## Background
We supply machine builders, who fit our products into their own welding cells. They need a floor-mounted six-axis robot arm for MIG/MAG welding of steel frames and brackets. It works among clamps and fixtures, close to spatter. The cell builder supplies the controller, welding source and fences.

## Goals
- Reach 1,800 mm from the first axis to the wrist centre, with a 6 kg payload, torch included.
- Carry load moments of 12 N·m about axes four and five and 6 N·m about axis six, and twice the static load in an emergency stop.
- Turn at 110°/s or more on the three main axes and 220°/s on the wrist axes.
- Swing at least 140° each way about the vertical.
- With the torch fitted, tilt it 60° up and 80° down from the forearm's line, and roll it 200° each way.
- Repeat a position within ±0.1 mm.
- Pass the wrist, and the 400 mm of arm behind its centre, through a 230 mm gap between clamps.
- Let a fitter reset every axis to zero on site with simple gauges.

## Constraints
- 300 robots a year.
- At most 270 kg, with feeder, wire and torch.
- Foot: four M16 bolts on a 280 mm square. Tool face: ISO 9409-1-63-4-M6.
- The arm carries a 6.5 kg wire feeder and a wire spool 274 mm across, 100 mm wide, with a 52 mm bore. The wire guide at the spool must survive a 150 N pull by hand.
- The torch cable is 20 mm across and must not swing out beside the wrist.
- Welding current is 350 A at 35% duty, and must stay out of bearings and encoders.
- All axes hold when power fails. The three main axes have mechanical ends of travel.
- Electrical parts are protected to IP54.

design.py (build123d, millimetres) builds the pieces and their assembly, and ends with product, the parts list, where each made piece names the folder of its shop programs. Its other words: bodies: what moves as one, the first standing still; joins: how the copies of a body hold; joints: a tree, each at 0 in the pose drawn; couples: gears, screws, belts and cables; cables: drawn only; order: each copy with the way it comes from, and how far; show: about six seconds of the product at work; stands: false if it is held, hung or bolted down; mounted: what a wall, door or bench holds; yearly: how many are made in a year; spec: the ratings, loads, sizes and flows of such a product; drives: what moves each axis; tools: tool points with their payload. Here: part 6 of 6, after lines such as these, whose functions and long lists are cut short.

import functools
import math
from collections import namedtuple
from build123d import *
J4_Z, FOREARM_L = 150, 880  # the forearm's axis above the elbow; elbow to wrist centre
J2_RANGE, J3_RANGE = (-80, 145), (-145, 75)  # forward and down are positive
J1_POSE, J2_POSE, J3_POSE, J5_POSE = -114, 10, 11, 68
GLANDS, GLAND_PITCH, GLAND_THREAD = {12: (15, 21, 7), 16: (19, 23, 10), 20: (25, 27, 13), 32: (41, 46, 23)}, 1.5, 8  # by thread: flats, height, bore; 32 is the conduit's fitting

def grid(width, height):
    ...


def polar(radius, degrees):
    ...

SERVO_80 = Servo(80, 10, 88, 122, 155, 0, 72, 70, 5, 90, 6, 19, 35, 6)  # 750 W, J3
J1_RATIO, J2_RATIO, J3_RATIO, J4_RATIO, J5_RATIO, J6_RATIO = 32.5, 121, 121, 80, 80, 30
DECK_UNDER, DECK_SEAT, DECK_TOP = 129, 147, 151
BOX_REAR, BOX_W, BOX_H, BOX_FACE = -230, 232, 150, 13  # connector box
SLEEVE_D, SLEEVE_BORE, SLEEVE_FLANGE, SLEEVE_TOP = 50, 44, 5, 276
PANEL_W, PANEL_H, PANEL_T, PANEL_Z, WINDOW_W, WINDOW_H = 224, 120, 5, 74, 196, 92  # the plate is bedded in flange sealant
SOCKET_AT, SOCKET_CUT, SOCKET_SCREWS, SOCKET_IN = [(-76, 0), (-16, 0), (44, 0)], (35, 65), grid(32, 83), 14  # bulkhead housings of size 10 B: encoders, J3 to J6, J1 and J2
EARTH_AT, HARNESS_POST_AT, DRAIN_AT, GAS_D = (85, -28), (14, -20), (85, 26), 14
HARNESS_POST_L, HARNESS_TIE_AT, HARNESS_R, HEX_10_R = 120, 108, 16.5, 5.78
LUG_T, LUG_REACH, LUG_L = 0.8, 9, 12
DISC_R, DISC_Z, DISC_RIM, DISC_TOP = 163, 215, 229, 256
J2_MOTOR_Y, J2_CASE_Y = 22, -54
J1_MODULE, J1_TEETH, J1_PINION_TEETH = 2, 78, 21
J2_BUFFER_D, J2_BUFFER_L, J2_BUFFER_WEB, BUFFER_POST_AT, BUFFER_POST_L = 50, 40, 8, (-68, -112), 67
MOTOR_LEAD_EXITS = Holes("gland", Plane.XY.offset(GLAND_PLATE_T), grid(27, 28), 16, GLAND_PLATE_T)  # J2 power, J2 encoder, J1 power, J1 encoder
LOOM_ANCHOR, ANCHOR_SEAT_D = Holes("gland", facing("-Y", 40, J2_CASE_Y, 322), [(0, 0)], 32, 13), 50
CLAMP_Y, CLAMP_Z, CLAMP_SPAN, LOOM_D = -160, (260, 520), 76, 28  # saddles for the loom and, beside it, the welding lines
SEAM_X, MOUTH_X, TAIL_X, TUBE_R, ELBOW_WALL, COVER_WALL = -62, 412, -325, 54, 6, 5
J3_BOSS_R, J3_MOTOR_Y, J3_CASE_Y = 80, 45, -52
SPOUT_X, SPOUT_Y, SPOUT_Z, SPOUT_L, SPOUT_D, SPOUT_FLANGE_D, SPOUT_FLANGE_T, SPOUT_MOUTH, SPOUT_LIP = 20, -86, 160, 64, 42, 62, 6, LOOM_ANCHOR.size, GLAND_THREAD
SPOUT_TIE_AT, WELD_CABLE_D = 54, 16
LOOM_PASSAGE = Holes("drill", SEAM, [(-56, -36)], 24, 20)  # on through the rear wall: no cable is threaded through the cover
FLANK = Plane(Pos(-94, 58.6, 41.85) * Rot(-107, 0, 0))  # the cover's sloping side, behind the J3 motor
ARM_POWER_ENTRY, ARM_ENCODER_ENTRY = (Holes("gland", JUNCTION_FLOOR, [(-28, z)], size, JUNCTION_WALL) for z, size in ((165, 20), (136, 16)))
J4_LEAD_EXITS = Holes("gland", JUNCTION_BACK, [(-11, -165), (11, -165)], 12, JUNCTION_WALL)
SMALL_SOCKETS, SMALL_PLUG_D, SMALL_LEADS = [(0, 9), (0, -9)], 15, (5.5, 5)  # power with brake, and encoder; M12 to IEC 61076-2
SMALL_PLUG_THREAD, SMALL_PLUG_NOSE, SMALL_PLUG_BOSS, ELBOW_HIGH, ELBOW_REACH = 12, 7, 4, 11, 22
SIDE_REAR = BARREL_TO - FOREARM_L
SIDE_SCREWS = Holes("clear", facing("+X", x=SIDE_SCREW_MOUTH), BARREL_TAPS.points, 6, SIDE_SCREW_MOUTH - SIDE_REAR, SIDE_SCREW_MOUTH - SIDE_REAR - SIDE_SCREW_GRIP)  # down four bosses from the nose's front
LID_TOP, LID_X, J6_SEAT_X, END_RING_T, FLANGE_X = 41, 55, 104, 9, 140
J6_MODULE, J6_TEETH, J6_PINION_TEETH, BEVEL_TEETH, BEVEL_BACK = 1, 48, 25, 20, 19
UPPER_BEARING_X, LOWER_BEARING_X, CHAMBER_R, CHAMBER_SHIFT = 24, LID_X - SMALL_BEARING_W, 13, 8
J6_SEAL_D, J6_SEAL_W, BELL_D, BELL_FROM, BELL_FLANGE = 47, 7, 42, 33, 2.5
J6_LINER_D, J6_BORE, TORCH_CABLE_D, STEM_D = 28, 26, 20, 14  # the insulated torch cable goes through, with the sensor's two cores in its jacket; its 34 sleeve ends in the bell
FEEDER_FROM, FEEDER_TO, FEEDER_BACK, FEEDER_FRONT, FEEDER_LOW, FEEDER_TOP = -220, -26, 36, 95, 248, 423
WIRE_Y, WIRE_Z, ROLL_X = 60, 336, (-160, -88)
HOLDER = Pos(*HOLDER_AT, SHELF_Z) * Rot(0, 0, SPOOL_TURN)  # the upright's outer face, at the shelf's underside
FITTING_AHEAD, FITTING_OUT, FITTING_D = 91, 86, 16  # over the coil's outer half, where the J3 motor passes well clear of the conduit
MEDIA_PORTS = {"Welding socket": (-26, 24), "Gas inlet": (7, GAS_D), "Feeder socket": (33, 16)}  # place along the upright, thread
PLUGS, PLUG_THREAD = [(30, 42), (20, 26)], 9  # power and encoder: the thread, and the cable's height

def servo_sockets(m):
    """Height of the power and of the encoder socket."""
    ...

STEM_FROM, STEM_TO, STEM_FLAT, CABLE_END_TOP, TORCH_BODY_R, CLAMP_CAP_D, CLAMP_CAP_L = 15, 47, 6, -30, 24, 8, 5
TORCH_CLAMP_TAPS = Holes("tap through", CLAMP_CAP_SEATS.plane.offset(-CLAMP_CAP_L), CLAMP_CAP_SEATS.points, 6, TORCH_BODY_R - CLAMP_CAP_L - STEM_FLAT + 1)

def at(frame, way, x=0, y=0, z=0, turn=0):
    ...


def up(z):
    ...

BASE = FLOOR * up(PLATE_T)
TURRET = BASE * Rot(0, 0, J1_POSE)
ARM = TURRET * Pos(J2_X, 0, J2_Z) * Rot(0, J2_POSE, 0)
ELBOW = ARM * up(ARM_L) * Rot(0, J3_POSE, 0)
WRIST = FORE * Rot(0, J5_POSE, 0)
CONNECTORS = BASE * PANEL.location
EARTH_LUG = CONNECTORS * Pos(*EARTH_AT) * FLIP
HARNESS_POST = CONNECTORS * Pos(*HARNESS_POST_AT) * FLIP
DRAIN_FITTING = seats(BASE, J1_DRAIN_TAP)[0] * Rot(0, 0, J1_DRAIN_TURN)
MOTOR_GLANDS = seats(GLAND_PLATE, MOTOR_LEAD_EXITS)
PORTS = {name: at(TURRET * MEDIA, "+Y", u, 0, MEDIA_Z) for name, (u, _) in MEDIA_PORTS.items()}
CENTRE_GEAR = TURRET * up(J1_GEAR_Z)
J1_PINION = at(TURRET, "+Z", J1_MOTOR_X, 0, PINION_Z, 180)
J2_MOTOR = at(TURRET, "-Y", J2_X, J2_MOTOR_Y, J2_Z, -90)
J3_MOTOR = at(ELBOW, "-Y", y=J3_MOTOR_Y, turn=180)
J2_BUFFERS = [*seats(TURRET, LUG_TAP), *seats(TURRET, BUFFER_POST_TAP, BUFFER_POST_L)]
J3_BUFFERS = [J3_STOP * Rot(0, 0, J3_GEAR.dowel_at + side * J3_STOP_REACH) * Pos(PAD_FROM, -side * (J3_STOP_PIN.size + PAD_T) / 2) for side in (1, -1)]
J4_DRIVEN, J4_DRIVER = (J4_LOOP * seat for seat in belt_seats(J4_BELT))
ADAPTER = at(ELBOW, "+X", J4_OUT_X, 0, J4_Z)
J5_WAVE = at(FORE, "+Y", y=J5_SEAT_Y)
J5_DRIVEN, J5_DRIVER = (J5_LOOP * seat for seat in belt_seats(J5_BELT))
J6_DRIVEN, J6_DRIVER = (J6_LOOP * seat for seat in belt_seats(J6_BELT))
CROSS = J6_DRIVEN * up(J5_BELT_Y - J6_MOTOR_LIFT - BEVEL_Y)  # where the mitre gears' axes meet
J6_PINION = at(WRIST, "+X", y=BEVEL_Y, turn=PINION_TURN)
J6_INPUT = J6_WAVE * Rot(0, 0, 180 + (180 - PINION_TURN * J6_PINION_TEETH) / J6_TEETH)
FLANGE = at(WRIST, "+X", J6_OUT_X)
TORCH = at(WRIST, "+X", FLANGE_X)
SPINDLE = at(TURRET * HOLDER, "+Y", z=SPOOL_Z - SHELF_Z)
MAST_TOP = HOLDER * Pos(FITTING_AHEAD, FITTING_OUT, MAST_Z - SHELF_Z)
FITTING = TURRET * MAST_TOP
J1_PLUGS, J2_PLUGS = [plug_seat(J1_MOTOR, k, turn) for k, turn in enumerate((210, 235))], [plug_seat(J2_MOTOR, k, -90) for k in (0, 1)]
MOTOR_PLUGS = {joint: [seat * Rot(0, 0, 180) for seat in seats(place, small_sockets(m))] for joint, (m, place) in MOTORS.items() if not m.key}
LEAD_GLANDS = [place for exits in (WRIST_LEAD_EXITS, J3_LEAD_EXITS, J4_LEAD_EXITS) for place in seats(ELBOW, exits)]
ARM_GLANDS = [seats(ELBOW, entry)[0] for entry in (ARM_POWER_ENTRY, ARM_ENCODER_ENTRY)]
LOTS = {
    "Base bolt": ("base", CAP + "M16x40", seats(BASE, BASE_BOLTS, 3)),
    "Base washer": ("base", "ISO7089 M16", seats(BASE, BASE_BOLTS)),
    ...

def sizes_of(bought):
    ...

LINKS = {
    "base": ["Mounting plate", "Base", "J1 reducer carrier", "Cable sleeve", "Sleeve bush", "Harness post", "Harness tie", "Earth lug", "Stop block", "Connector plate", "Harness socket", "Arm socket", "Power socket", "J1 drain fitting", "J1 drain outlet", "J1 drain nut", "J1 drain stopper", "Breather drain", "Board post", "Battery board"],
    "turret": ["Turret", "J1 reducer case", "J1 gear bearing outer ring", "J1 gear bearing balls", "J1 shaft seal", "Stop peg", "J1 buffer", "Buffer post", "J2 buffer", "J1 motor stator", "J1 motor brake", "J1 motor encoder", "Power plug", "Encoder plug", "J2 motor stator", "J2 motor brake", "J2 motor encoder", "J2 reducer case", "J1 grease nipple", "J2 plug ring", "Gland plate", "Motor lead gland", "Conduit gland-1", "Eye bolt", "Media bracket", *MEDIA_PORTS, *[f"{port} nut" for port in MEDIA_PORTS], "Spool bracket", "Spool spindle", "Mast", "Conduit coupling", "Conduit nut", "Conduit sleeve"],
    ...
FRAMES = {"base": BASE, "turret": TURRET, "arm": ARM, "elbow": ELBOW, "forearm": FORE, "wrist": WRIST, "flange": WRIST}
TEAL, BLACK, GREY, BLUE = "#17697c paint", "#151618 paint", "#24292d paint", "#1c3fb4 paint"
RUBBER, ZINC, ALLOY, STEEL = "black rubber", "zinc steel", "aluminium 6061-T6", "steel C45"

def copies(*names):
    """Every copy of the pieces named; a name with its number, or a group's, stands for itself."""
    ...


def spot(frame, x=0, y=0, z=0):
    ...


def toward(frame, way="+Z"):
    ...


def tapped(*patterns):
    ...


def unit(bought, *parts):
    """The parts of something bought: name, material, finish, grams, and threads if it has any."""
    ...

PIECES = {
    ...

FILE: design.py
    **unit("air-cooled robot torch 350 A with collision sensor and insulated flange", ("Torch mount", ALLOY, BLACK, 900, tapped(TORCH_CLAMP_TAPS)), ("Torch neck", "copper", BLACK, 300), ("Gas nozzle", "copper", "copper", 70)),
    **unit("plug of a through-arm torch cable for 240 degrees of twist each way: 14 mm power pin with a flat, gas seals and two sensor contacts, in an insulating boot", ("Torch cable end", "brass C360", "black plastic", 100)),
    **unit("push-in insulating cap for an 8 mm hole", ("Clamp cap", "PA6", "black plastic", 0.3)),
}


def put(*names, way=None, travel=60):
    return {"put": copies(*names), **({"from": way, "travel": travel} if way else {})}


def fit(name, singly=False, beyond=45):
    """The steps that put in one lot, each copy along its own axis."""
    _, bought, places = LOTS[name]
    if bought.startswith("ORING"):
        return [{"put": copies(name), "in_place": "opened"}]
    ways = {}
    for copy, place in zip(copies(name), places):
        ways.setdefault(copy if singly else tuple(round(v, 3) for v in toward(place)), []).append((copy, toward(place)))
    return [put(*[copy for copy, _ in alike], way=alike[0][1], travel=sizes_of(bought)[-1] + beyond) for alike in ways.values()]


def group(name, *steps):
    return {"group": name, "steps": [one for step in steps for one in (step if isinstance(step, list) else [step])]}


def motor(joint):
    return put(*[f"{joint} motor {part}" for part in ("stator", "rotor", "brake", "encoder")])


def reducer(joint, way=None, travel=90):
    return put(*[name for name in PIECES if name.startswith(f"{joint} reducer") and "screw" not in name and not (joint in "J2 J3" and "input" in name)], way=way, travel=travel)


def bearing(name, way, travel=60):
    return put(*[part for part in PIECES if part.startswith(f"{name} bearing ")], way=way, travel=travel)


def wound(name):
    return {"put": copies(name), "in_place": "wound"}


def plugged(number, way):
    return put(f"Small power plug-{number}", f"Small encoder plug-{number}", way=way)


UP, DOWN = toward(BASE), toward(BASE, "-Z")
NEAR, FAR = toward(TURRET, "+Y"), toward(TURRET, "-Y")
AHEAD, BEHIND = toward(ELBOW, "+X"), toward(ELBOW, "-X")
OUTWARD, INWARD = toward(WRIST, "+X"), toward(WRIST, "-X")
OUTSIDE = toward(CONNECTORS)

ORDER = group(
    "robot",
    group("centre gear", put("Centre gear"), bearing("J1 gear", UP)),

    group("J1 gear", reducer("J1"), put("@centre gear", way=UP), fit("Centre gear screw"), fit("J1 case O-ring"), fit("J1 carrier O-ring")),
    group("turret", put("Turret"), put("J1 shaft seal", way=DOWN, travel=70), fit("J1 case dowel"), put("@J1 gear", way=DOWN), fit("J1 case screw"), put("Stop peg", way=DOWN), fit("Stop peg screw"), put("J1 buffer", way=DOWN),
          put("J1 grease nipple", way=UP, travel=20), fit("Disc plug"), put("Conduit gland-1", way=FAR)),
    group("connector plate", put("Connector plate"), put("Harness socket", "Arm socket", "Power socket", "J1 drain outlet", way=OUTSIDE), fit("Socket screw"), put("J1 drain nut", way=toward(HARNESS_POST)), put("J1 drain stopper", way=OUTSIDE),
          fit("Earth washer"), fit("Earth screw"), put("Earth lug", way=toward(EARTH_LUG)), fit("Earth nut"), put("Harness post", way=toward(HARNESS_POST)), put("Harness tie", way=toward(HARNESS_POST))),
    group("sleeve", put("Cable sleeve"), put("Sleeve bush-1", way=UP), put("Sleeve bush-2", way=DOWN), fit("Sleeve O-ring")),
    group("base", put("Base"), put("Stop block", way=UP), fit("Stop block screw"), fit("Drum screw"), fit("Deck plug"), put("Breather drain", way=toward(BASE, "-Y")), fit("J1 carrier dowel"), put("@turret", way=UP, travel=120), fit("J1 carrier screw"), put("@sleeve", way=DOWN, travel=290), fit("Sleeve screw"), put("J1 drain fitting", way=DOWN, travel=150),
          put("Board post", way=DOWN, travel=150), put("Battery board", way=DOWN, travel=150), fit("Board screw"), put("@connector plate", way=OUTSIDE, travel=120), fit("Connector plate screw")),
    put("Mounting plate"), fit("Base dowel"), fit("Base diamond pin"), put("@base", way=UP), fit("Base washer", True), fit("Base bolt", True),
    group("gland plate", put("Gland plate"), put("Motor lead gland", way=UP)),
    put("@gland plate", way=UP), fit("Gland plate screw"),
    group("J1 drive", motor("J1"), put("J1 pinion", way=DOWN), fit("J1 pinion set screw"), fit("J1 motor O-ring")),
    put("@J1 drive", way=UP, travel=90), fit("J1 motor screw"),
    group("J2 gear", reducer("J2"), fit("J2 case O-ring"), fit("J2 carrier O-ring")),
    fit("J2 case dowel"), put("@J2 gear", way=FAR, travel=90), fit("J2 case screw"),
    put("J2 plug ring", way=NEAR, travel=90), fit("J2 drain plug"),
    group("J2 drive", motor("J2"), put("J2 reducer input", way=FAR), fit("J2 input screw"), fit("J2 motor O-ring")),
    put("@J2 drive", way=NEAR, travel=190), fit("J2 motor screw"), put("Eye bolt", way=UP),
    put("Power plug-1", "Encoder plug-1", way=toward(J1_PLUGS[0])), put("Power plug-2", "Encoder plug-2", way=toward(J2_PLUGS[0]), travel=25),
    put("J2 buffer-1", way=toward(J2_BUFFERS[0]), travel=40), fit("Front buffer screw", beyond=J2_BUFFER_L), put("Buffer post", way=UP), put("J2 buffer-2", way=UP), fit("Rear buffer screw"),
    group("lower arm", put("Lower arm"), fit("J3 stop pin"), fit("J2 carrier dowel"), fit("J3 carrier dowel"), put("J2 grease nipple", "J3 grease nipple", way=FAR)),
    group("foot cap", put("Foot cap"), put("Blind grommet-1", way=FAR)), group("head cap", put("Head cap"), put("Blind grommet-2", way=FAR)),
    put("@lower arm", way=FAR), fit("J2 carrier washer", True), fit("J2 carrier screw"), put("@foot cap", way=FAR), fit("Foot cap screw"),
    group("weldment", put("Torque tube"), put("Rear hub", way=BEHIND), put("Front hub", way=AHEAD)),
    group("torque shaft", put("J4 adapter"), put("J4 liner", way=BEHIND), reducer("J4", BEHIND), fit("J4 adapter screw"), put("@weldment", way=AHEAD), fit("Rear hub screw", True), put("J4 pulley", way=BEHIND), fit("J4 pulley screw")),
    group("J3 stop", put("J3 stop"), put("J3 buffer-1", way=toward(J3_BUFFERS[0], "+Y")), put("J3 buffer-2", way=toward(J3_BUFFERS[1], "-Y"))),
    group("J3 gear", reducer("J3"), fit("J3 case O-ring"), fit("J3 carrier O-ring")),
    group("J3 drive", motor("J3"), put("J3 reducer input", way=FAR), fit("J3 input screw"), fit("J3 motor O-ring"), put("J3 motor plugs", way=BEHIND), fit("J3 plug screw")),
    group("bearing ring", put("Bearing ring"), put("J4 shaft seal", way=AHEAD)),
    group("J4 drive", motor("J4"), put("J4 motor plate", way=AHEAD), fit("J4 motor screw"), put("J4 motor pulley", way=AHEAD), fit("J4 set screw"), put("Junction post", way=BEHIND), plugged(1, BEHIND)),
    group("junction box", put("Junction box"), put("Power gland", "Encoder gland", *copies("Lead gland")[:4], way=AHEAD), put(*copies("Lead gland")[4:6], way=toward(ELBOW, "-Z"))),
    group("junction lid", put("Junction lid"), put(*copies("Lead gland")[6:], way=BEHIND)),
    group("elbow", put("Elbow housing"), fit("J3 case dowel"), put("@J3 gear", way=FAR), fit("J3 case screw"), put("@J3 stop", way=FAR), fit("J3 stop screw"), put("J3 plug ring", way=NEAR), fit("J3 drain plug"), fit("Boss screw"),
          put("@J3 drive", way=NEAR, travel=150), fit("J3 motor screw"),
          put("@torque shaft", way=BEHIND, travel=560), fit("J4 reducer screw"), bearing("J4", AHEAD), put("@bearing ring", way=AHEAD, travel=80), fit("Bearing ring screw"), put("Roll barrel", way=AHEAD), fit("Barrel screw"),
          put("J4 motor post", way=BEHIND), put("@J4 drive", way=BEHIND), fit("J4 plate screw"), wound("J4 belt"), put("@junction box", way=BEHIND, travel=110), fit("Junction screw"), put("@junction lid", way=BEHIND)),
    put("@elbow", way=NEAR), fit("J3 carrier washer", True), fit("J3 carrier screw"), put("@head cap", way=FAR), fit("Head cap screw"),
    group("J5 gear", reducer("J5"), put("J5 pulley", way=FAR), fit("J5 pulley screw"), bearing("Pulley", FAR)),
    group("cross shaft", put("Cross shaft"), put("Shaft key-1", way=toward(CROSS, "-X"), travel=10), put("Cross mitre gear", way=NEAR), fit("Cross mitre set screw"), put("Mitre shim-1", way=FAR, travel=110)),
    # The pinion's bearings are pressed on by their inner rings, on the bench; their outer rings then slide into the wrist
    group("pinion", put("J6 pinion"), put("Bearing retainer", way=INWARD), bearing("Lower pinion", INWARD), put("Bearing spacer", way=INWARD), bearing("Upper pinion", INWARD), put("Gear spacer", way=INWARD), put("Mitre shim-2", way=INWARD),
          put("Shaft key-3", way=toward(J6_PINION, "-X"), travel=10)),
    group("J5 drive", motor("J5"), put("Wrist motor plate-1", way=FAR), fit("J5 motor screw"), put("J5 motor pulley", way=FAR), fit("J5 set screw"), plugged(2, NEAR)),
    group("J6 drive", motor("J6"), put("Wrist motor plate-2", way=FAR), fit("J6 motor screw"), put("J6 motor pulley", way=FAR), fit("J6 set screw"), plugged(3, NEAR)),
    group("wrist body", put("Wrist body"), bearing("Cross", NEAR), put("Pinion wave washer", way=OUTWARD), put("J6 bell", way=OUTWARD), put("J6 shaft seal", way=OUTWARD), fit("J6 housing dowel"), fit("J6 housing diamond pin")),
    group("J6 gear", reducer("J6"), put("J6 gear", way=INWARD), fit("J6 gear screw")),
    group("flange", put("Tool flange"), put("J6 liner", way=INWARD, travel=30), fit("Flange dowel")),
    group("side arm", put("Side arm"), put("@J5 gear", way=NEAR, travel=80), fit("J5 reducer screw")),
    fit("Side arm dowel"), put("@side arm", way=AHEAD), fit("Side arm screw", beyond=SIDE_SCREWS.sunk + 10),
    put("@wrist body", way=NEAR), fit("Knuckle screw"), put("@cross shaft", way=NEAR, travel=140),
    put("Pinion mitre gear", way=NEAR), put("@pinion", way=OUTWARD, travel=70), fit("Retainer screw"), fit("Pinion mitre set screw"), put("Knuckle cap", way=NEAR), fit("Knuckle cap screw"),
    put("J6 housing", way=OUTWARD), fit("J6 housing screw"), put("@J6 gear", way=OUTWARD, travel=80), put("J6 end ring", way=OUTWARD), fit("J6 reducer screw"), put("@flange", way=OUTWARD, travel=110), fit("Flange screw"),
    put("@J5 drive", way=FAR, travel=170), fit("J5 plate screw"), wound("J5 belt"), put("Cross wave washer", way=FAR), put("Shaft key-2", way=toward(CROSS, "-X"), travel=10), put("Cross pulley", way=FAR), fit("Cross pulley set screw"),
    put("J6 motor spacer", way=FAR), put("@J6 drive", way=FAR, travel=170), fit("J6 plate screw"), wound("J6 belt"), put("Side cover", way=FAR), fit("Side cover screw"),
    put("Loom spout", way=FAR), fit("Spout screw"), put("Spout tie", way=FAR), put("Conduit gland-2", way=FAR),
    fit("Cover dowel"), fit("Cover diamond pin"), put("Cover gasket", way=BEHIND, travel=200), put("Tie post", way=BEHIND),
    group("cover", put("Rear cover"), put("Lead grommet", way=toward(ELBOW * FLANK.location))),
    put("@cover", way=BEHIND, travel=290), put("Vent plate", way=BEHIND), fit("Vent plate screw"),
    put("Loom saddle", way=FAR), fit("Saddle screw"), put("Cable loop", way=toward(ELBOW)), put("Dress post", way=toward(ELBOW)), fit("Dress post washer"), fit("Dress post screw"),
    group("feeder", put("Feeder body", "Feed rolls", "Feeder cover", "Feeder window", "Feeder knob"), put("Feeder insulator", way=toward(ELBOW, "-Z")), put("Feeder bracket", way=toward(ELBOW, "-Z")), fit("Feeder screw")),
    put("@feeder", way=toward(ELBOW)), fit("Feeder bracket screw"),
    group("media bracket", put("Media bracket"), put(*MEDIA_PORTS, way=toward(TURRET, "-X")), put(*[f"{port} nut" for port in MEDIA_PORTS], way=toward(TURRET, "+X"), travel=20)),
    put("@media bracket", way=UP, travel=20), fit("Media bracket screw"),
    group("spool bracket", put("Spool bracket"), put("Spool spindle", "Spool hub", way=toward(SPINDLE)), put("Mast", way=toward(SPINDLE, "-Z")), fit("Spindle screw")),
    put("@spool bracket", way=UP, travel=20), fit("Spool bracket screw"),
    put("Conduit coupling", "Conduit sleeve", way=UP), put("Conduit nut", way=DOWN),
    put("Spool", "Wire coil", way=toward(SPINDLE), travel=130), put("Spool nut", way=toward(SPINDLE)),
    put("Torch mount", "Torch neck", "Gas nozzle", way=OUTWARD), fit("Torch screw"), put("Torch cable end", way=INWARD, travel=160), fit("Torch clamp screw"), put("Clamp cap", way=NEAR, travel=20),
)["steps"]


def hinge(name, on, moves, place, **more):
    return {"name": name, "type": "hinge", "on": on, "moves": moves, "at": spot(place), "axis": toward(place), **more}


def about(pose, low, high):
    return [low - pose, high - pose]


def geared(follows, drive, ratio, *between, **more):
    return {"follows": follows, "drive": drive, "ratio": ratio, "between": copies(*between), **more}


def belted(joint, drive, pulley):
    return {"follows": f"{joint} rotor", "drive": drive, "between": copies(f"{joint} motor pulley", pulley), "belt": f"{joint} belt-1"}


def drive(joint, rated, peak, speed, **more):
    return {"joint": joint, "by": copies(f"{joint} motor stator", f"{joint} motor rotor"), "rated": rated, "peak": peak, "speed": speed, "brake": True, **more}


def cable(d, finish, *stations):
    """Stations: link, point in its frame, and the way there if the neighbours don't give it."""
    points = [Vector(spot(FRAMES[link], *point)) for link, point, *_ in stations]
    legs = [(b - a).normalized() for a, b in zip(points, points[1:])]
    ways = [toward(FRAMES[link], way[0]) if way else (legs[max(k - 1, 0)] + legs[min(k, len(legs) - 1)]) for k, (link, _, *way) in enumerate(stations)]
    return {"d": d, "finish": finish, "through": [[link, list(point), [round(v, 4) for v in Vector(way).normalized()]] for (link, *_), point, way in zip(stations, points, ways)]}


PANEL_IN = BOX_REAR - PANEL_T + SOCKET_IN
HARNESS_COIL = [(136, 72, 68), (70, 104, 44), (10, 104, 32), (-50, 104, 30), (-110, 104, 24), (-156, 80, 28)]  # degrees, radius, height


def up_the_sleeve(socket, v, angle):
    """From a socket past the tie, once round the inside of the base and loose up the sleeve, at an angle in the bundle.
    It is laid untwisted at J1's zero; some 900 mm of it share the 160 degrees."""
    a, b = polar(HARNESS_R - 6, angle)
    tie = (BOX_REAR + HARNESS_TIE_AT, HARNESS_POST_AT[0] + a, PANEL_Z - HARNESS_POST_AT[1] - HEX_10_R - HARNESS_R + b)
    return [("base", (PANEL_IN, SOCKET_AT[socket][0], PANEL_Z - v), "+X"), ("base", tie, "+X"), *[("base", (*polar(r + a, turn), z + b)) for turn, r, z in HARNESS_COIL],
            ("base", (*polar(HARNESS_R - 6, angle + 0.8 * J1_POSE), DECK_UNDER - 14), "+Z"), ("turret", (a, b, SLEEVE_TOP + 2), "+Z")]


def into(plug, size):
    """The station where a cable enters an angled plug on the turret."""
    place = TURRET.inverse() * plug
    return "turret", spot(place, 0, -50, size[1]), toward(place, "+Y")


def through_hatch(number):
    place = MOTOR_GLANDS[number]
    return [("turret", spot(TURRET.inverse() * place, z=-GLAND_THREAD - 6), "+Z"), at_gland("turret", place, MOTOR_LEAD_EXITS.size, "+Z")]


def to_anchor(v):
    return [("turret", spot(LOOM_ANCHOR.plane.location, v, 0, 0), "-Y")]


def up_the_arm(u, v):
    """Through both saddles, at u, v from their middle."""
    return [("arm", (u, CLAMP_Y - LOOM_D / 2 + v, z), "+Z") for z in CLAMP_Z]


def along_the_loom(v):
    """From the turret's gland in a free loop to the lower arm, up it, and in another to the spout's gland, at v from the conduit's middle. All between the two lies outside the arm's plane."""
    mouth = GLANDS[LOOM_ANCHOR.size][1]
    return [("turret", spot(LOOM_ANCHOR.plane.location, v, 0, mouth), "-Y"), ("turret", (50 + v, -190, 320), (0.3, -1, 0)), ("turret", (120 + v, -280, 366)), ("turret", (176 + v, -282, 470)), ("turret", (190 + v, -210, 570)), *up_the_arm(v - LOOM_D / 2, 0),
            ("arm", (v - 66, -196, 660)), ("elbow", (v - 199, -197, 62)), ("elbow", (v - 198, -260, 149 - v)), ("elbow", (-109, -313, 187 - v)), ("elbow", (-10, -282, 172 - v), (0.7, 0.7, -0.2)), ("elbow", (SPOUT_X, SPOUT_Y - SPOUT_L - mouth, SPOUT_Z - v), "+Y")]


def at_gland(link, place, size, way):
    """The station in the mouth of a gland."""
    return link, spot(FRAMES[link].inverse() * place, z=GLANDS[size][1] - 4), way


def at_plug(link, place, way):
    """The station at a small motor's plug."""
    return link, spot(FRAMES[link].inverse() * place, ELBOW_REACH, 0, ELBOW_HIGH), way


def to_junction(v, place, entry):
    u, drop = LOOM_PASSAGE.points[0]
    return [("elbow", (SPOUT_X, SPOUT_Y - SPOUT_L, SPOUT_Z - v), "+Y"), ("elbow", (SPOUT_X + 2, SPOUT_Y - 9, SPOUT_Z - 4 - v), (0, 0.9, 0.3)), ("elbow", (-6, -55, 175 - v), (-0.9, 0.3, 0.4)), ("elbow", (SEAM_X + 8, u, J4_Z - drop - v), "-X"), ("elbow", (-112, -39 + v / 3, 173 - 1.7 * v)), at_gland("elbow", place, entry.size, "-X")]


def to_wrist(joint, socket, corner, *stations):
    """Through the J4 liner and the torque tube, at one corner of the four leads' square."""
    y, z = grid(6, 6)[corner]
    return cable(SMALL_LEADS[socket], RUBBER, at_gland("elbow", LEAD_GLANDS[corner], 12, "+X"), ("elbow", (-116, y, J4_Z + z), "+X"), ("forearm", (-FOREARM_L, y, z), "+X"), ("forearm", (SIDE_REAR - 90, y, z), "+X"),
                 *stations, at_plug("forearm", MOTOR_PLUGS[joint][socket], "+X"))


def to_j4(socket):
    y = J4_LEAD_EXITS.points[socket][0]
    return cable(SMALL_LEADS[socket], RUBBER, at_gland("elbow", LEAD_GLANDS[6 + socket], 12, "-X"), ("elbow", (-284, y, 143), "-Z"), at_plug("elbow", MOTOR_PLUGS["J4"][socket], "-Z"))


def to_j3(d, socket):
    socket_y, (x, y, z) = J3_MOTOR_Y - servo_sockets(SERVO_80)[socket], FLANK.origin
    z += 3.4 - 6.5 * socket
    return cable(d, RUBBER, at_gland("elbow", LEAD_GLANDS[4 + socket], 12, "-Z"), ("elbow", (-180 + 4 * socket, 41 - 7 * socket, z - 2), (1, -0.1, -0.4)), ("elbow", (-124 - 4 * socket, 25 - 3 * socket, z - 15), (0.9, 0, 0.4)),
                 ("elbow", (x, y, z), (0.3, 1, -0.2)), ("elbow", (-69 - 5 * socket, socket_y - 5, 41), (0.9, 0.4, -0.25)), ("elbow", (-SERVO_80.frame / 2 - 5, socket_y, 10), "-Z"))


def from_port(name, out, in_saddle):
    """From the media bracket, through the loom's loop and up the lower arm, in the open air."""
    start = spot(TURRET.inverse() * PORTS[name], z=-SOCKET_IN)
    return [("turret", start, "+X"), ("turret", (-70, start[1] - 40, 304), (1, -0.8, 0.2)), ("turret", (70, -232 - out, 384 + out)), ("turret", (196 + out, -212, 486)), *up_the_arm(*in_saddle)]


def to_feeder(name, side, shift):
    """Outside the lower arm's plane until it is above the forearm, where the arm never comes."""
    loop = [(280, -180, -8), (358, -180, 74), (362, -165, 194), (256, -120, 308), (180, -80, 362), (95, -30, 392)]
    return cable(8, RUBBER, *from_port(name, 18 + shift, (20.5, 5 * side)), ("arm", (56 + shift, -180, 596 - shift)), ("arm", (145, -180, 634 - shift)), *[("elbow", (x + shift, y, z - shift)) for x, y, z in loop], ("elbow", (FEEDER_TO, 24, 396 - shift), "-X"))


def to_torch():
    """From the feeder over the forearm into the wrist's bell."""
    return [("elbow", (FEEDER_TO + 50, WIRE_Y, WIRE_Z), "+X"), *[("elbow", point) for point in ((200, 55, 330), (295, 52, 305), (375, 44, 286), (470, 14, 262), (603, 0, 270), (747, 0, 275))],
            ("wrist", (BELL_FROM - 40, 0, 0), "+X"), ("wrist", (BELL_FROM, 0, 0), "+X")]


GUARD_TOP, SLEEVE_END = ("turret", (-145, 245, 1222), (0.12, 0, -1)), ("turret", spot(MAST_TOP, z=151), "-Z")
OFF_THE_FEEDER = ("elbow", (FEEDER_FROM - 26, WIRE_Y, WIRE_Z), "-X"), ("elbow", (-474, 55, 258), (-1, 0, -0.75))  # the wire conduit, as far as its sleeve goes
# Its slack hangs in a loop behind the mast, beside the arm's plane: 2.3 m in all, of which the furthest pose takes 2.2
CONDUIT_LOOP = [("turret", (-440, 120, 1060), (-0.2, 0.3, -1)), ("turret", (-590, 190, 910), (-1, 0.3, 0)), ("turret", (-730, 220, 1060), "+Z"), ("turret", (-590, 210, 1260), (1, -0.1, 0.6))]
OVER_SPOUT = SPOUT_Z + (SPOUT_D + WELD_CABLE_D) / 2

# Supply rails, from the controller's cabinet through the sockets on the connector plate, and from the welder through those on the media bracket:
#   220 V three-phase from six servo drivers, behind the cabinet's breaker, and cut by its stop button and contactor:
#     J1 and J2 7.5 A (23 A peak) on the power socket's six 40 A poles and 2.5 mm2 leads of their own; their 10-pole plugs take the encoder's six cores, the thermal protector's two and the screen
#     J3 4 A (12 A peak), J4, J5 and J6 1.6 A (4.8 A peak) on 12 of the arm socket's 18 poles of 16 A, by the arm's power cable to the 16 A terminal box, and from there a lead each
#     J4, J5 and J6 each have two plugs: three phases, earth and the brake's two cores on an M-coded one, and the encoder's six cores and the thermal protector's two on an A-coded one
#   24 V, 3 A from the brake relays: six spring brakes, on two cores of each motor's lead; 4 poles of the power socket, and 5 of the arm socket with a common return
#   5 V, 1 A from the drivers' encoder inputs: six absolute encoders on 36 of the harness socket's 42 poles, and the motors' thermal protectors in series on 2 more;
#     with the supply off, the battery board keeps the turn counts at 3.6 V, 0.6 mA, for 8,000 hours
#   24 V, 4 A from the welder: feed motor and gas valve, by the feeder socket and the feeder's lead
#   24 V, 10 mA from the controller's collision input: the torch's normally closed switch, by two more cores of that lead and two in the torch cable's jacket; when it opens, drives and arc stop
#   welding current, 285 A steadily and 350 A at 35%, on 70 mm2 (355 A in the open air, where it runs) to the feeder and by the torch cable to the tip; it returns by the work's clamp
#   shielding gas, 20 l/min: inlet, 8 mm hose, the feeder's valve, torch cable, nozzle
#   protective earth: on a stud of its own in the connector plate, and a core in each motor's lead
# While this torch cable is fitted over the forearm, the controller fences J4 to 18 degrees each way, J5 to 70 degrees up and 90 down, and the sum of J4 and J6 to the cable's 240 degrees of twist each way.
# It also keeps the wrist off the base, and the elbow off the turret: J3 to 90 degrees up wherever J2 is over 30 back.
CABLES = [
    cable(10, "orange rubber", *up_the_sleeve(2, -8, 225), *through_hatch(2), ("turret", (-24, -48, 440), (-0.3, -0.9, 0.2)), ("turret", (-58, -92, 416), (-0.6, -0.2, -0.8)), ("turret", (-130, -76, 352), "-X"), ("turret", (-188, -60, 372), (-0.6, 0.6, 1)), into(J1_PLUGS[0], PLUGS[0])),
    cable(7, "#1c8a6e plastic", *up_the_sleeve(0, -12, 270), *through_hatch(3), ("turret", (6, -44, 456), (-0.5, -1, 0.2)), ("turret", (-56, -74, 436), (-1, -0.1, -0.6)), ("turret", (-140, -76, 404), "-X"), ("turret", (-186, -70, 432), (-0.3, 0.4, 1)), into(J1_PLUGS[1], PLUGS[1])),
    cable(10, "orange rubber", *up_the_sleeve(2, 8, 70), *through_hatch(0), ("turret", (-2, 52, 452), (-0.5, 0.9, 0.2)), ("turret", (-38, 104, 399), (-0.2, 0.2, -0.9)), ("turret", (-40, 132, 300), (0.4, 0.6, -1)), ("turret", (30, 178, 252), (1, 0.2, 0)), into(J2_PLUGS[0], PLUGS[0])),
    cable(7, "#1c8a6e plastic", *up_the_sleeve(0, 0, 150), *through_hatch(1), ("turret", (-18, 44, 424), (-0.2, 1, 0)), ("turret", (-28, 82, 372), (-0.2, 0.4, -1)), ("turret", (-30, 140, 282), (0.4, 1, -1)), ("turret", (34, 196, 234), (1, 0.4, 0)), into(J2_PLUGS[1], PLUGS[1])),
    cable(12, RUBBER, *up_the_sleeve(1, 0, 325), *to_anchor(-4.5), *along_the_loom(-4.5), *to_junction(-4.5, ARM_GLANDS[0], ARM_POWER_ENTRY)),
    cable(9, RUBBER, *up_the_sleeve(0, 12, 20), *to_anchor(6), *along_the_loom(6), *to_junction(6, ARM_GLANDS[1], ARM_ENCODER_ENTRY)),
    cable(LOOM_D, "black plastic", *along_the_loom(0)),
    cable(WELD_CABLE_D, RUBBER, *from_port("Welding socket", 0, (8, 0)), ("arm", (-34, -214, 650)), ("elbow", (-164, -210, 74)), ("elbow", (-162, -256, 176)), ("elbow", (-92, -296, 218)), ("elbow", (-8, -255, 202), (0.6, 0.8, -0.2)),
          ("elbow", (SPOUT_X, SPOUT_Y - SPOUT_TIE_AT, OVER_SPOUT), "+Y"), ("elbow", (42, -82, 212), (0.5, 0.6, 0.7)), ("elbow", (53, -61, 245), (0, 0.5, 0.9)), ("elbow", (-70, -20, 315), "-X")),
    to_feeder("Gas inlet", 1, 0),
    to_feeder("Feeder socket", -1, 14),
    to_j3(7, 0),
    to_j3(6, 1),
    to_j4(0),
    to_j4(1),
    to_wrist("J5", 0, 3, ("forearm", (-282, 19, -8))),
    to_wrist("J5", 1, 0, ("forearm", (-282, 19, 8))),
    to_wrist("J6", 0, 2),
    to_wrist("J6", 1, 1),
    cable(6, "grey plastic", ("base", (PANEL_IN, SOCKET_AT[0][0], PANEL_Z + 24), "+X"), ("base", (-183, -33, 84), (-0.2, 1, 0)), ("base", (-191, 0, 115), "+Z")),
    cable(4, "yellow plastic", ("base", (PANEL_IN, SOCKET_AT[2][0], PANEL_Z + 24), "+X"), ("base", (-196, 68, 103), "+Y"), ("base", (BOX_REAR + LUG_L, EARTH_AT[0], PANEL_Z - EARTH_AT[1] + LUG_REACH), "-X")),
    cable(8, "white plastic", ("base", spot(BASE.inverse() * DRAIN_FITTING, ELBOW_REACH, 0, ELBOW_HIGH), (-1, 1, 0)), ("base", (-105, 80, 102)), ("base", (-165, 86, 60)), ("base", (PANEL_IN, DRAIN_AT[0], PANEL_Z - DRAIN_AT[1]), "-X")),
    cable(34, RUBBER, *to_torch()),
    cable(TORCH_CABLE_D, RUBBER, *to_torch(), ("flange", (FLANGE_X + CABLE_END_TOP, 0, 0), "+X")),
    cable(22, RUBBER, *OFF_THE_FEEDER),
    cable(18, RUBBER, *OFF_THE_FEEDER, ("elbow", (-653, 55, 14), (-0.5, 0.05, -0.9)), *CONDUIT_LOOP, ("turret", (-331, 180, 1325), (1, 0.1, 0)), GUARD_TOP, SLEEVE_END),
    cable(32, "black plastic", GUARD_TOP, SLEEVE_END),
    cable(1.2, "copper", ("turret", spot(HOLDER, -101, FITTING_OUT, 194)), ("turret", spot(MAST_TOP, z=-34), "+Z")),
]

product = {
    "name": "Six-axis arc welding robot, 1,800 mm reach, 6 kg",
    "yearly": 300,
    "pieces": PIECES,
    "bodies": {link: copies(*names, *[name for name, (on, _, _) in LOTS.items() if on == link]) for link, names in LINKS.items()},
    "joins": [
        *[[copy, host + "-1", "press"] for name, host in (
            ("Base dowel", "Mounting plate"), ("Base diamond pin", "Mounting plate"), ("J3 stop pin", "Lower arm"), ("Flange dowel", "Tool flange"),
            ("Cover dowel", "Elbow housing"), ("Cover diamond pin", "Elbow housing"), ("J6 housing dowel", "Wrist body"), ("J6 housing diamond pin", "Wrist body"),
            ("J1 carrier dowel", "Base"), ("J1 case dowel", "Turret"), ("J2 case dowel", "Turret"), ("J2 carrier dowel", "Lower arm"), ("J3 carrier dowel", "Lower arm"), ("J3 case dowel", "Elbow housing"), ("Side arm dowel", "Roll barrel"),
            ("J6 liner", "Tool flange"), ("Clamp cap", "Torch mount"), ("Upper pinion bearing inner ring", "J6 pinion"), ("Lower pinion bearing inner ring", "J6 pinion"),
            ("Sleeve bush", "Cable sleeve"), ("J1 drain stopper", "J1 drain outlet"),
            ("J1 gear bearing inner ring", "Centre gear"), ("J4 bearing inner ring", "Front hub"), ("Pulley bearing outer ring", "J5 pulley"), ("Cross bearing outer ring", "Wrist body"),
            ("J1 shaft seal", "Turret"), ("J4 shaft seal", "Bearing ring"), ("J6 shaft seal", "Wrist body")) for copy in copies(name)],
        # The hubs' seats and faces are ground in line after welding
        ["Rear hub-1", "Torque tube-1", "weld"], ["Front hub-1", "Torque tube-1", "weld"],
        ["J4 liner-1", "J4 adapter-1", "glue"], ["Cable loop-1", "Elbow housing-1", "glue"], ["Cable loop-1", "Bearing ring-1", "glue"],
        ["Blind grommet-1", "Foot cap-1", "snap"], ["Blind grommet-2", "Head cap-1", "snap"], ["Lead grommet-1", "Rear cover-1", "snap"],
        ["Harness tie-1", "Harness post-1", "tie"], ["Spout tie-1", "Loom spout-1", "tie"],
        ["J1 buffer-1", "Stop peg-1", "glue"], ["J3 buffer-1", "J3 stop-1", "glue"], ["J3 buffer-2", "J3 stop-1", "glue"],
        # These come joined in their bought units, by fasteners that are not drawn
        ["Feed rolls-1", "Feeder body-1", "press"], ["Feeder window-1", "Feeder cover-1", "glue"], ["Conduit sleeve-1", "Conduit coupling-1", "crimp"],
    ],
    "joints": [
        hinge("J1", "base", "turret", BASE * up(DISC_Z), range=about(J1_POSE, -160, 160)),
        hinge("J2", "turret", "arm", at(ARM, "+Y", y=J2_CASE_Y), range=about(J2_POSE, *J2_RANGE)),
        hinge("J3", "arm", "elbow", at(ELBOW, "+Y", y=J3_CASE_Y), range=about(J3_POSE, *J3_RANGE)),
        hinge("J4", "elbow", "forearm", ADAPTER, range=[-190, 190]),
        hinge("J5", "forearm", "wrist", J5_WAVE, range=about(J5_POSE, -130, 130)),
        hinge("J6", "wrist", "flange", FLANGE, range=[-220, 220]),
        hinge("J1 input", "turret", "J1 input", CENTRE_GEAR),
        hinge("J1 rotor", "turret", "J1 rotor", J1_PINION),
        hinge("J2 rotor", "turret", "J2 rotor", J2_MOTOR),
        hinge("J3 rotor", "elbow", "J3 rotor", J3_MOTOR),
        hinge("J4 input", "elbow", "J4 input", J4_DRIVEN),
        hinge("J4 rotor", "elbow", "J4 rotor", J4_DRIVER),
        hinge("J5 input", "forearm", "J5 input", J5_DRIVEN),
        hinge("J5 rotor", "forearm", "J5 rotor", J5_DRIVER),
        hinge("J6 input", "wrist", "J6 input", J6_INPUT),
        hinge("J6 pinion", "wrist", "J6 pinion", J6_PINION * up(LOWER_BEARING_X)),
        hinge("cross shaft", "wrist", "cross shaft", CROSS * up(BEVEL_BACK)),
        hinge("J6 rotor", "forearm", "J6 rotor", J6_DRIVER),
        hinge("spool", "turret", "spool", SPINDLE, holds_by=["Spool hub-1", "Spool spindle-1"]),
    ],
    "couples": [
        geared("J1 input", "J1", J1_RATIO, "J1 reducer input", "J1 reducer carrier", unit=True),
        geared("J1 rotor", "J1 input", -J1_TEETH / J1_PINION_TEETH, "J1 pinion", "Centre gear"),
        geared("J2 rotor", "J2", -J2_RATIO, "J2 reducer input", "J2 reducer carrier", unit=True),
        geared("J3 rotor", "J3", J3_RATIO, "J3 reducer input", "J3 reducer carrier", unit=True),
        geared("J4 input", "J4", -J4_RATIO, "J4 reducer input", "J4 reducer output", unit=True),
        belted("J4", "J4 input", "J4 pulley"),
        geared("J5 input", "J5", J5_RATIO, "J5 reducer input", "J5 reducer output", unit=True),
        belted("J5", "J5 input", "J5 pulley"),
        geared("J6 input", "J6", -J6_RATIO, "J6 reducer input", "J6 reducer output", unit=True),
        geared("J6 pinion", "J6 input", -J6_TEETH / J6_PINION_TEETH, "J6 pinion", "J6 gear"),
        geared("cross shaft", "J6 pinion", -1, "Cross mitre gear", "Pinion mitre gear"),
        # Bending J5 also turns the cross shaft in the wrist, and the controller adds that turn to the J6 motor's
        belted("J6", "cross shaft", "Cross pulley"),
    ],
    # The lower of what the reducer bears and what the motor gives through its gearing, at 80 to 85% for the cycloidal gears.
    # A sealed strain wave gear first takes its drag off the input: 0.33, 0.25 and 0.66 N m at J4, J5 and J6. Belts pass 97%, and J6's two meshes 96% together.
    # So the motors' rated torques give 36, 33 and 14.7 N m at the joints, with 85% of the rest going through the teeth (75% at ratio 30), and their 6000 rpm give 319, 281 and 417 degrees a second.
    "drives": [drive("J1", 490, 1225, 149), drive("J2", 780, 1900, 125), drive("J3", 231, 560, 149), drive("J4", 34, 74, 314), drive("J5", 22, 43, 245), drive("J6", 14, 34, 415, **{"with": "J5"})],
    "tools": [{"on": "Tool flange-1", "at": spot(TORCH), "payload_kg": 6}],
    "cables": CABLES,
    "order": ORDER,
    "show": [
        {"move": {"J2": -14, "J3": -8, "J5": 18}, "seconds": 0.9},
        {"move": {"J1": 22, "J2": 8, "J3": -10, "J4": 18, "J5": 6, "J6": -110}, "seconds": 1.2},
        {"move": {"J1": -20, "J2": 8, "J3": -10, "J4": -18, "J5": 6, "J6": 115, "spool": 120}, "seconds": 2.6, "steady": True},
        {"move": {"J1": -8, "J2": -14, "J3": -8, "J4": 0, "J5": -25, "J6": 0}, "seconds": 0.9},
        {"move": {"J1": 0, "J2": 0, "J3": 0, "J5": 0}, "seconds": 0.8},
    ],
    "stands": False,
    "mounted": ["Mounting plate-1"],
    "spec": {
        "grams": 244000,
        "mates": [["Base-1", "holes 280"], ["Tool flange-1", "PCD 63"]],
        # the payload at 2 g, and a hand on the mast's head
        "loads": [{"on": "Tool flange-1", "newtons": 120, "way": [0, 0, -1]}, {"on": "Mast-1", "newtons": 150, "way": toward(SPINDLE), "at": spot(FITTING, 0, -FITTING_OUT / 2)}],
    },
}
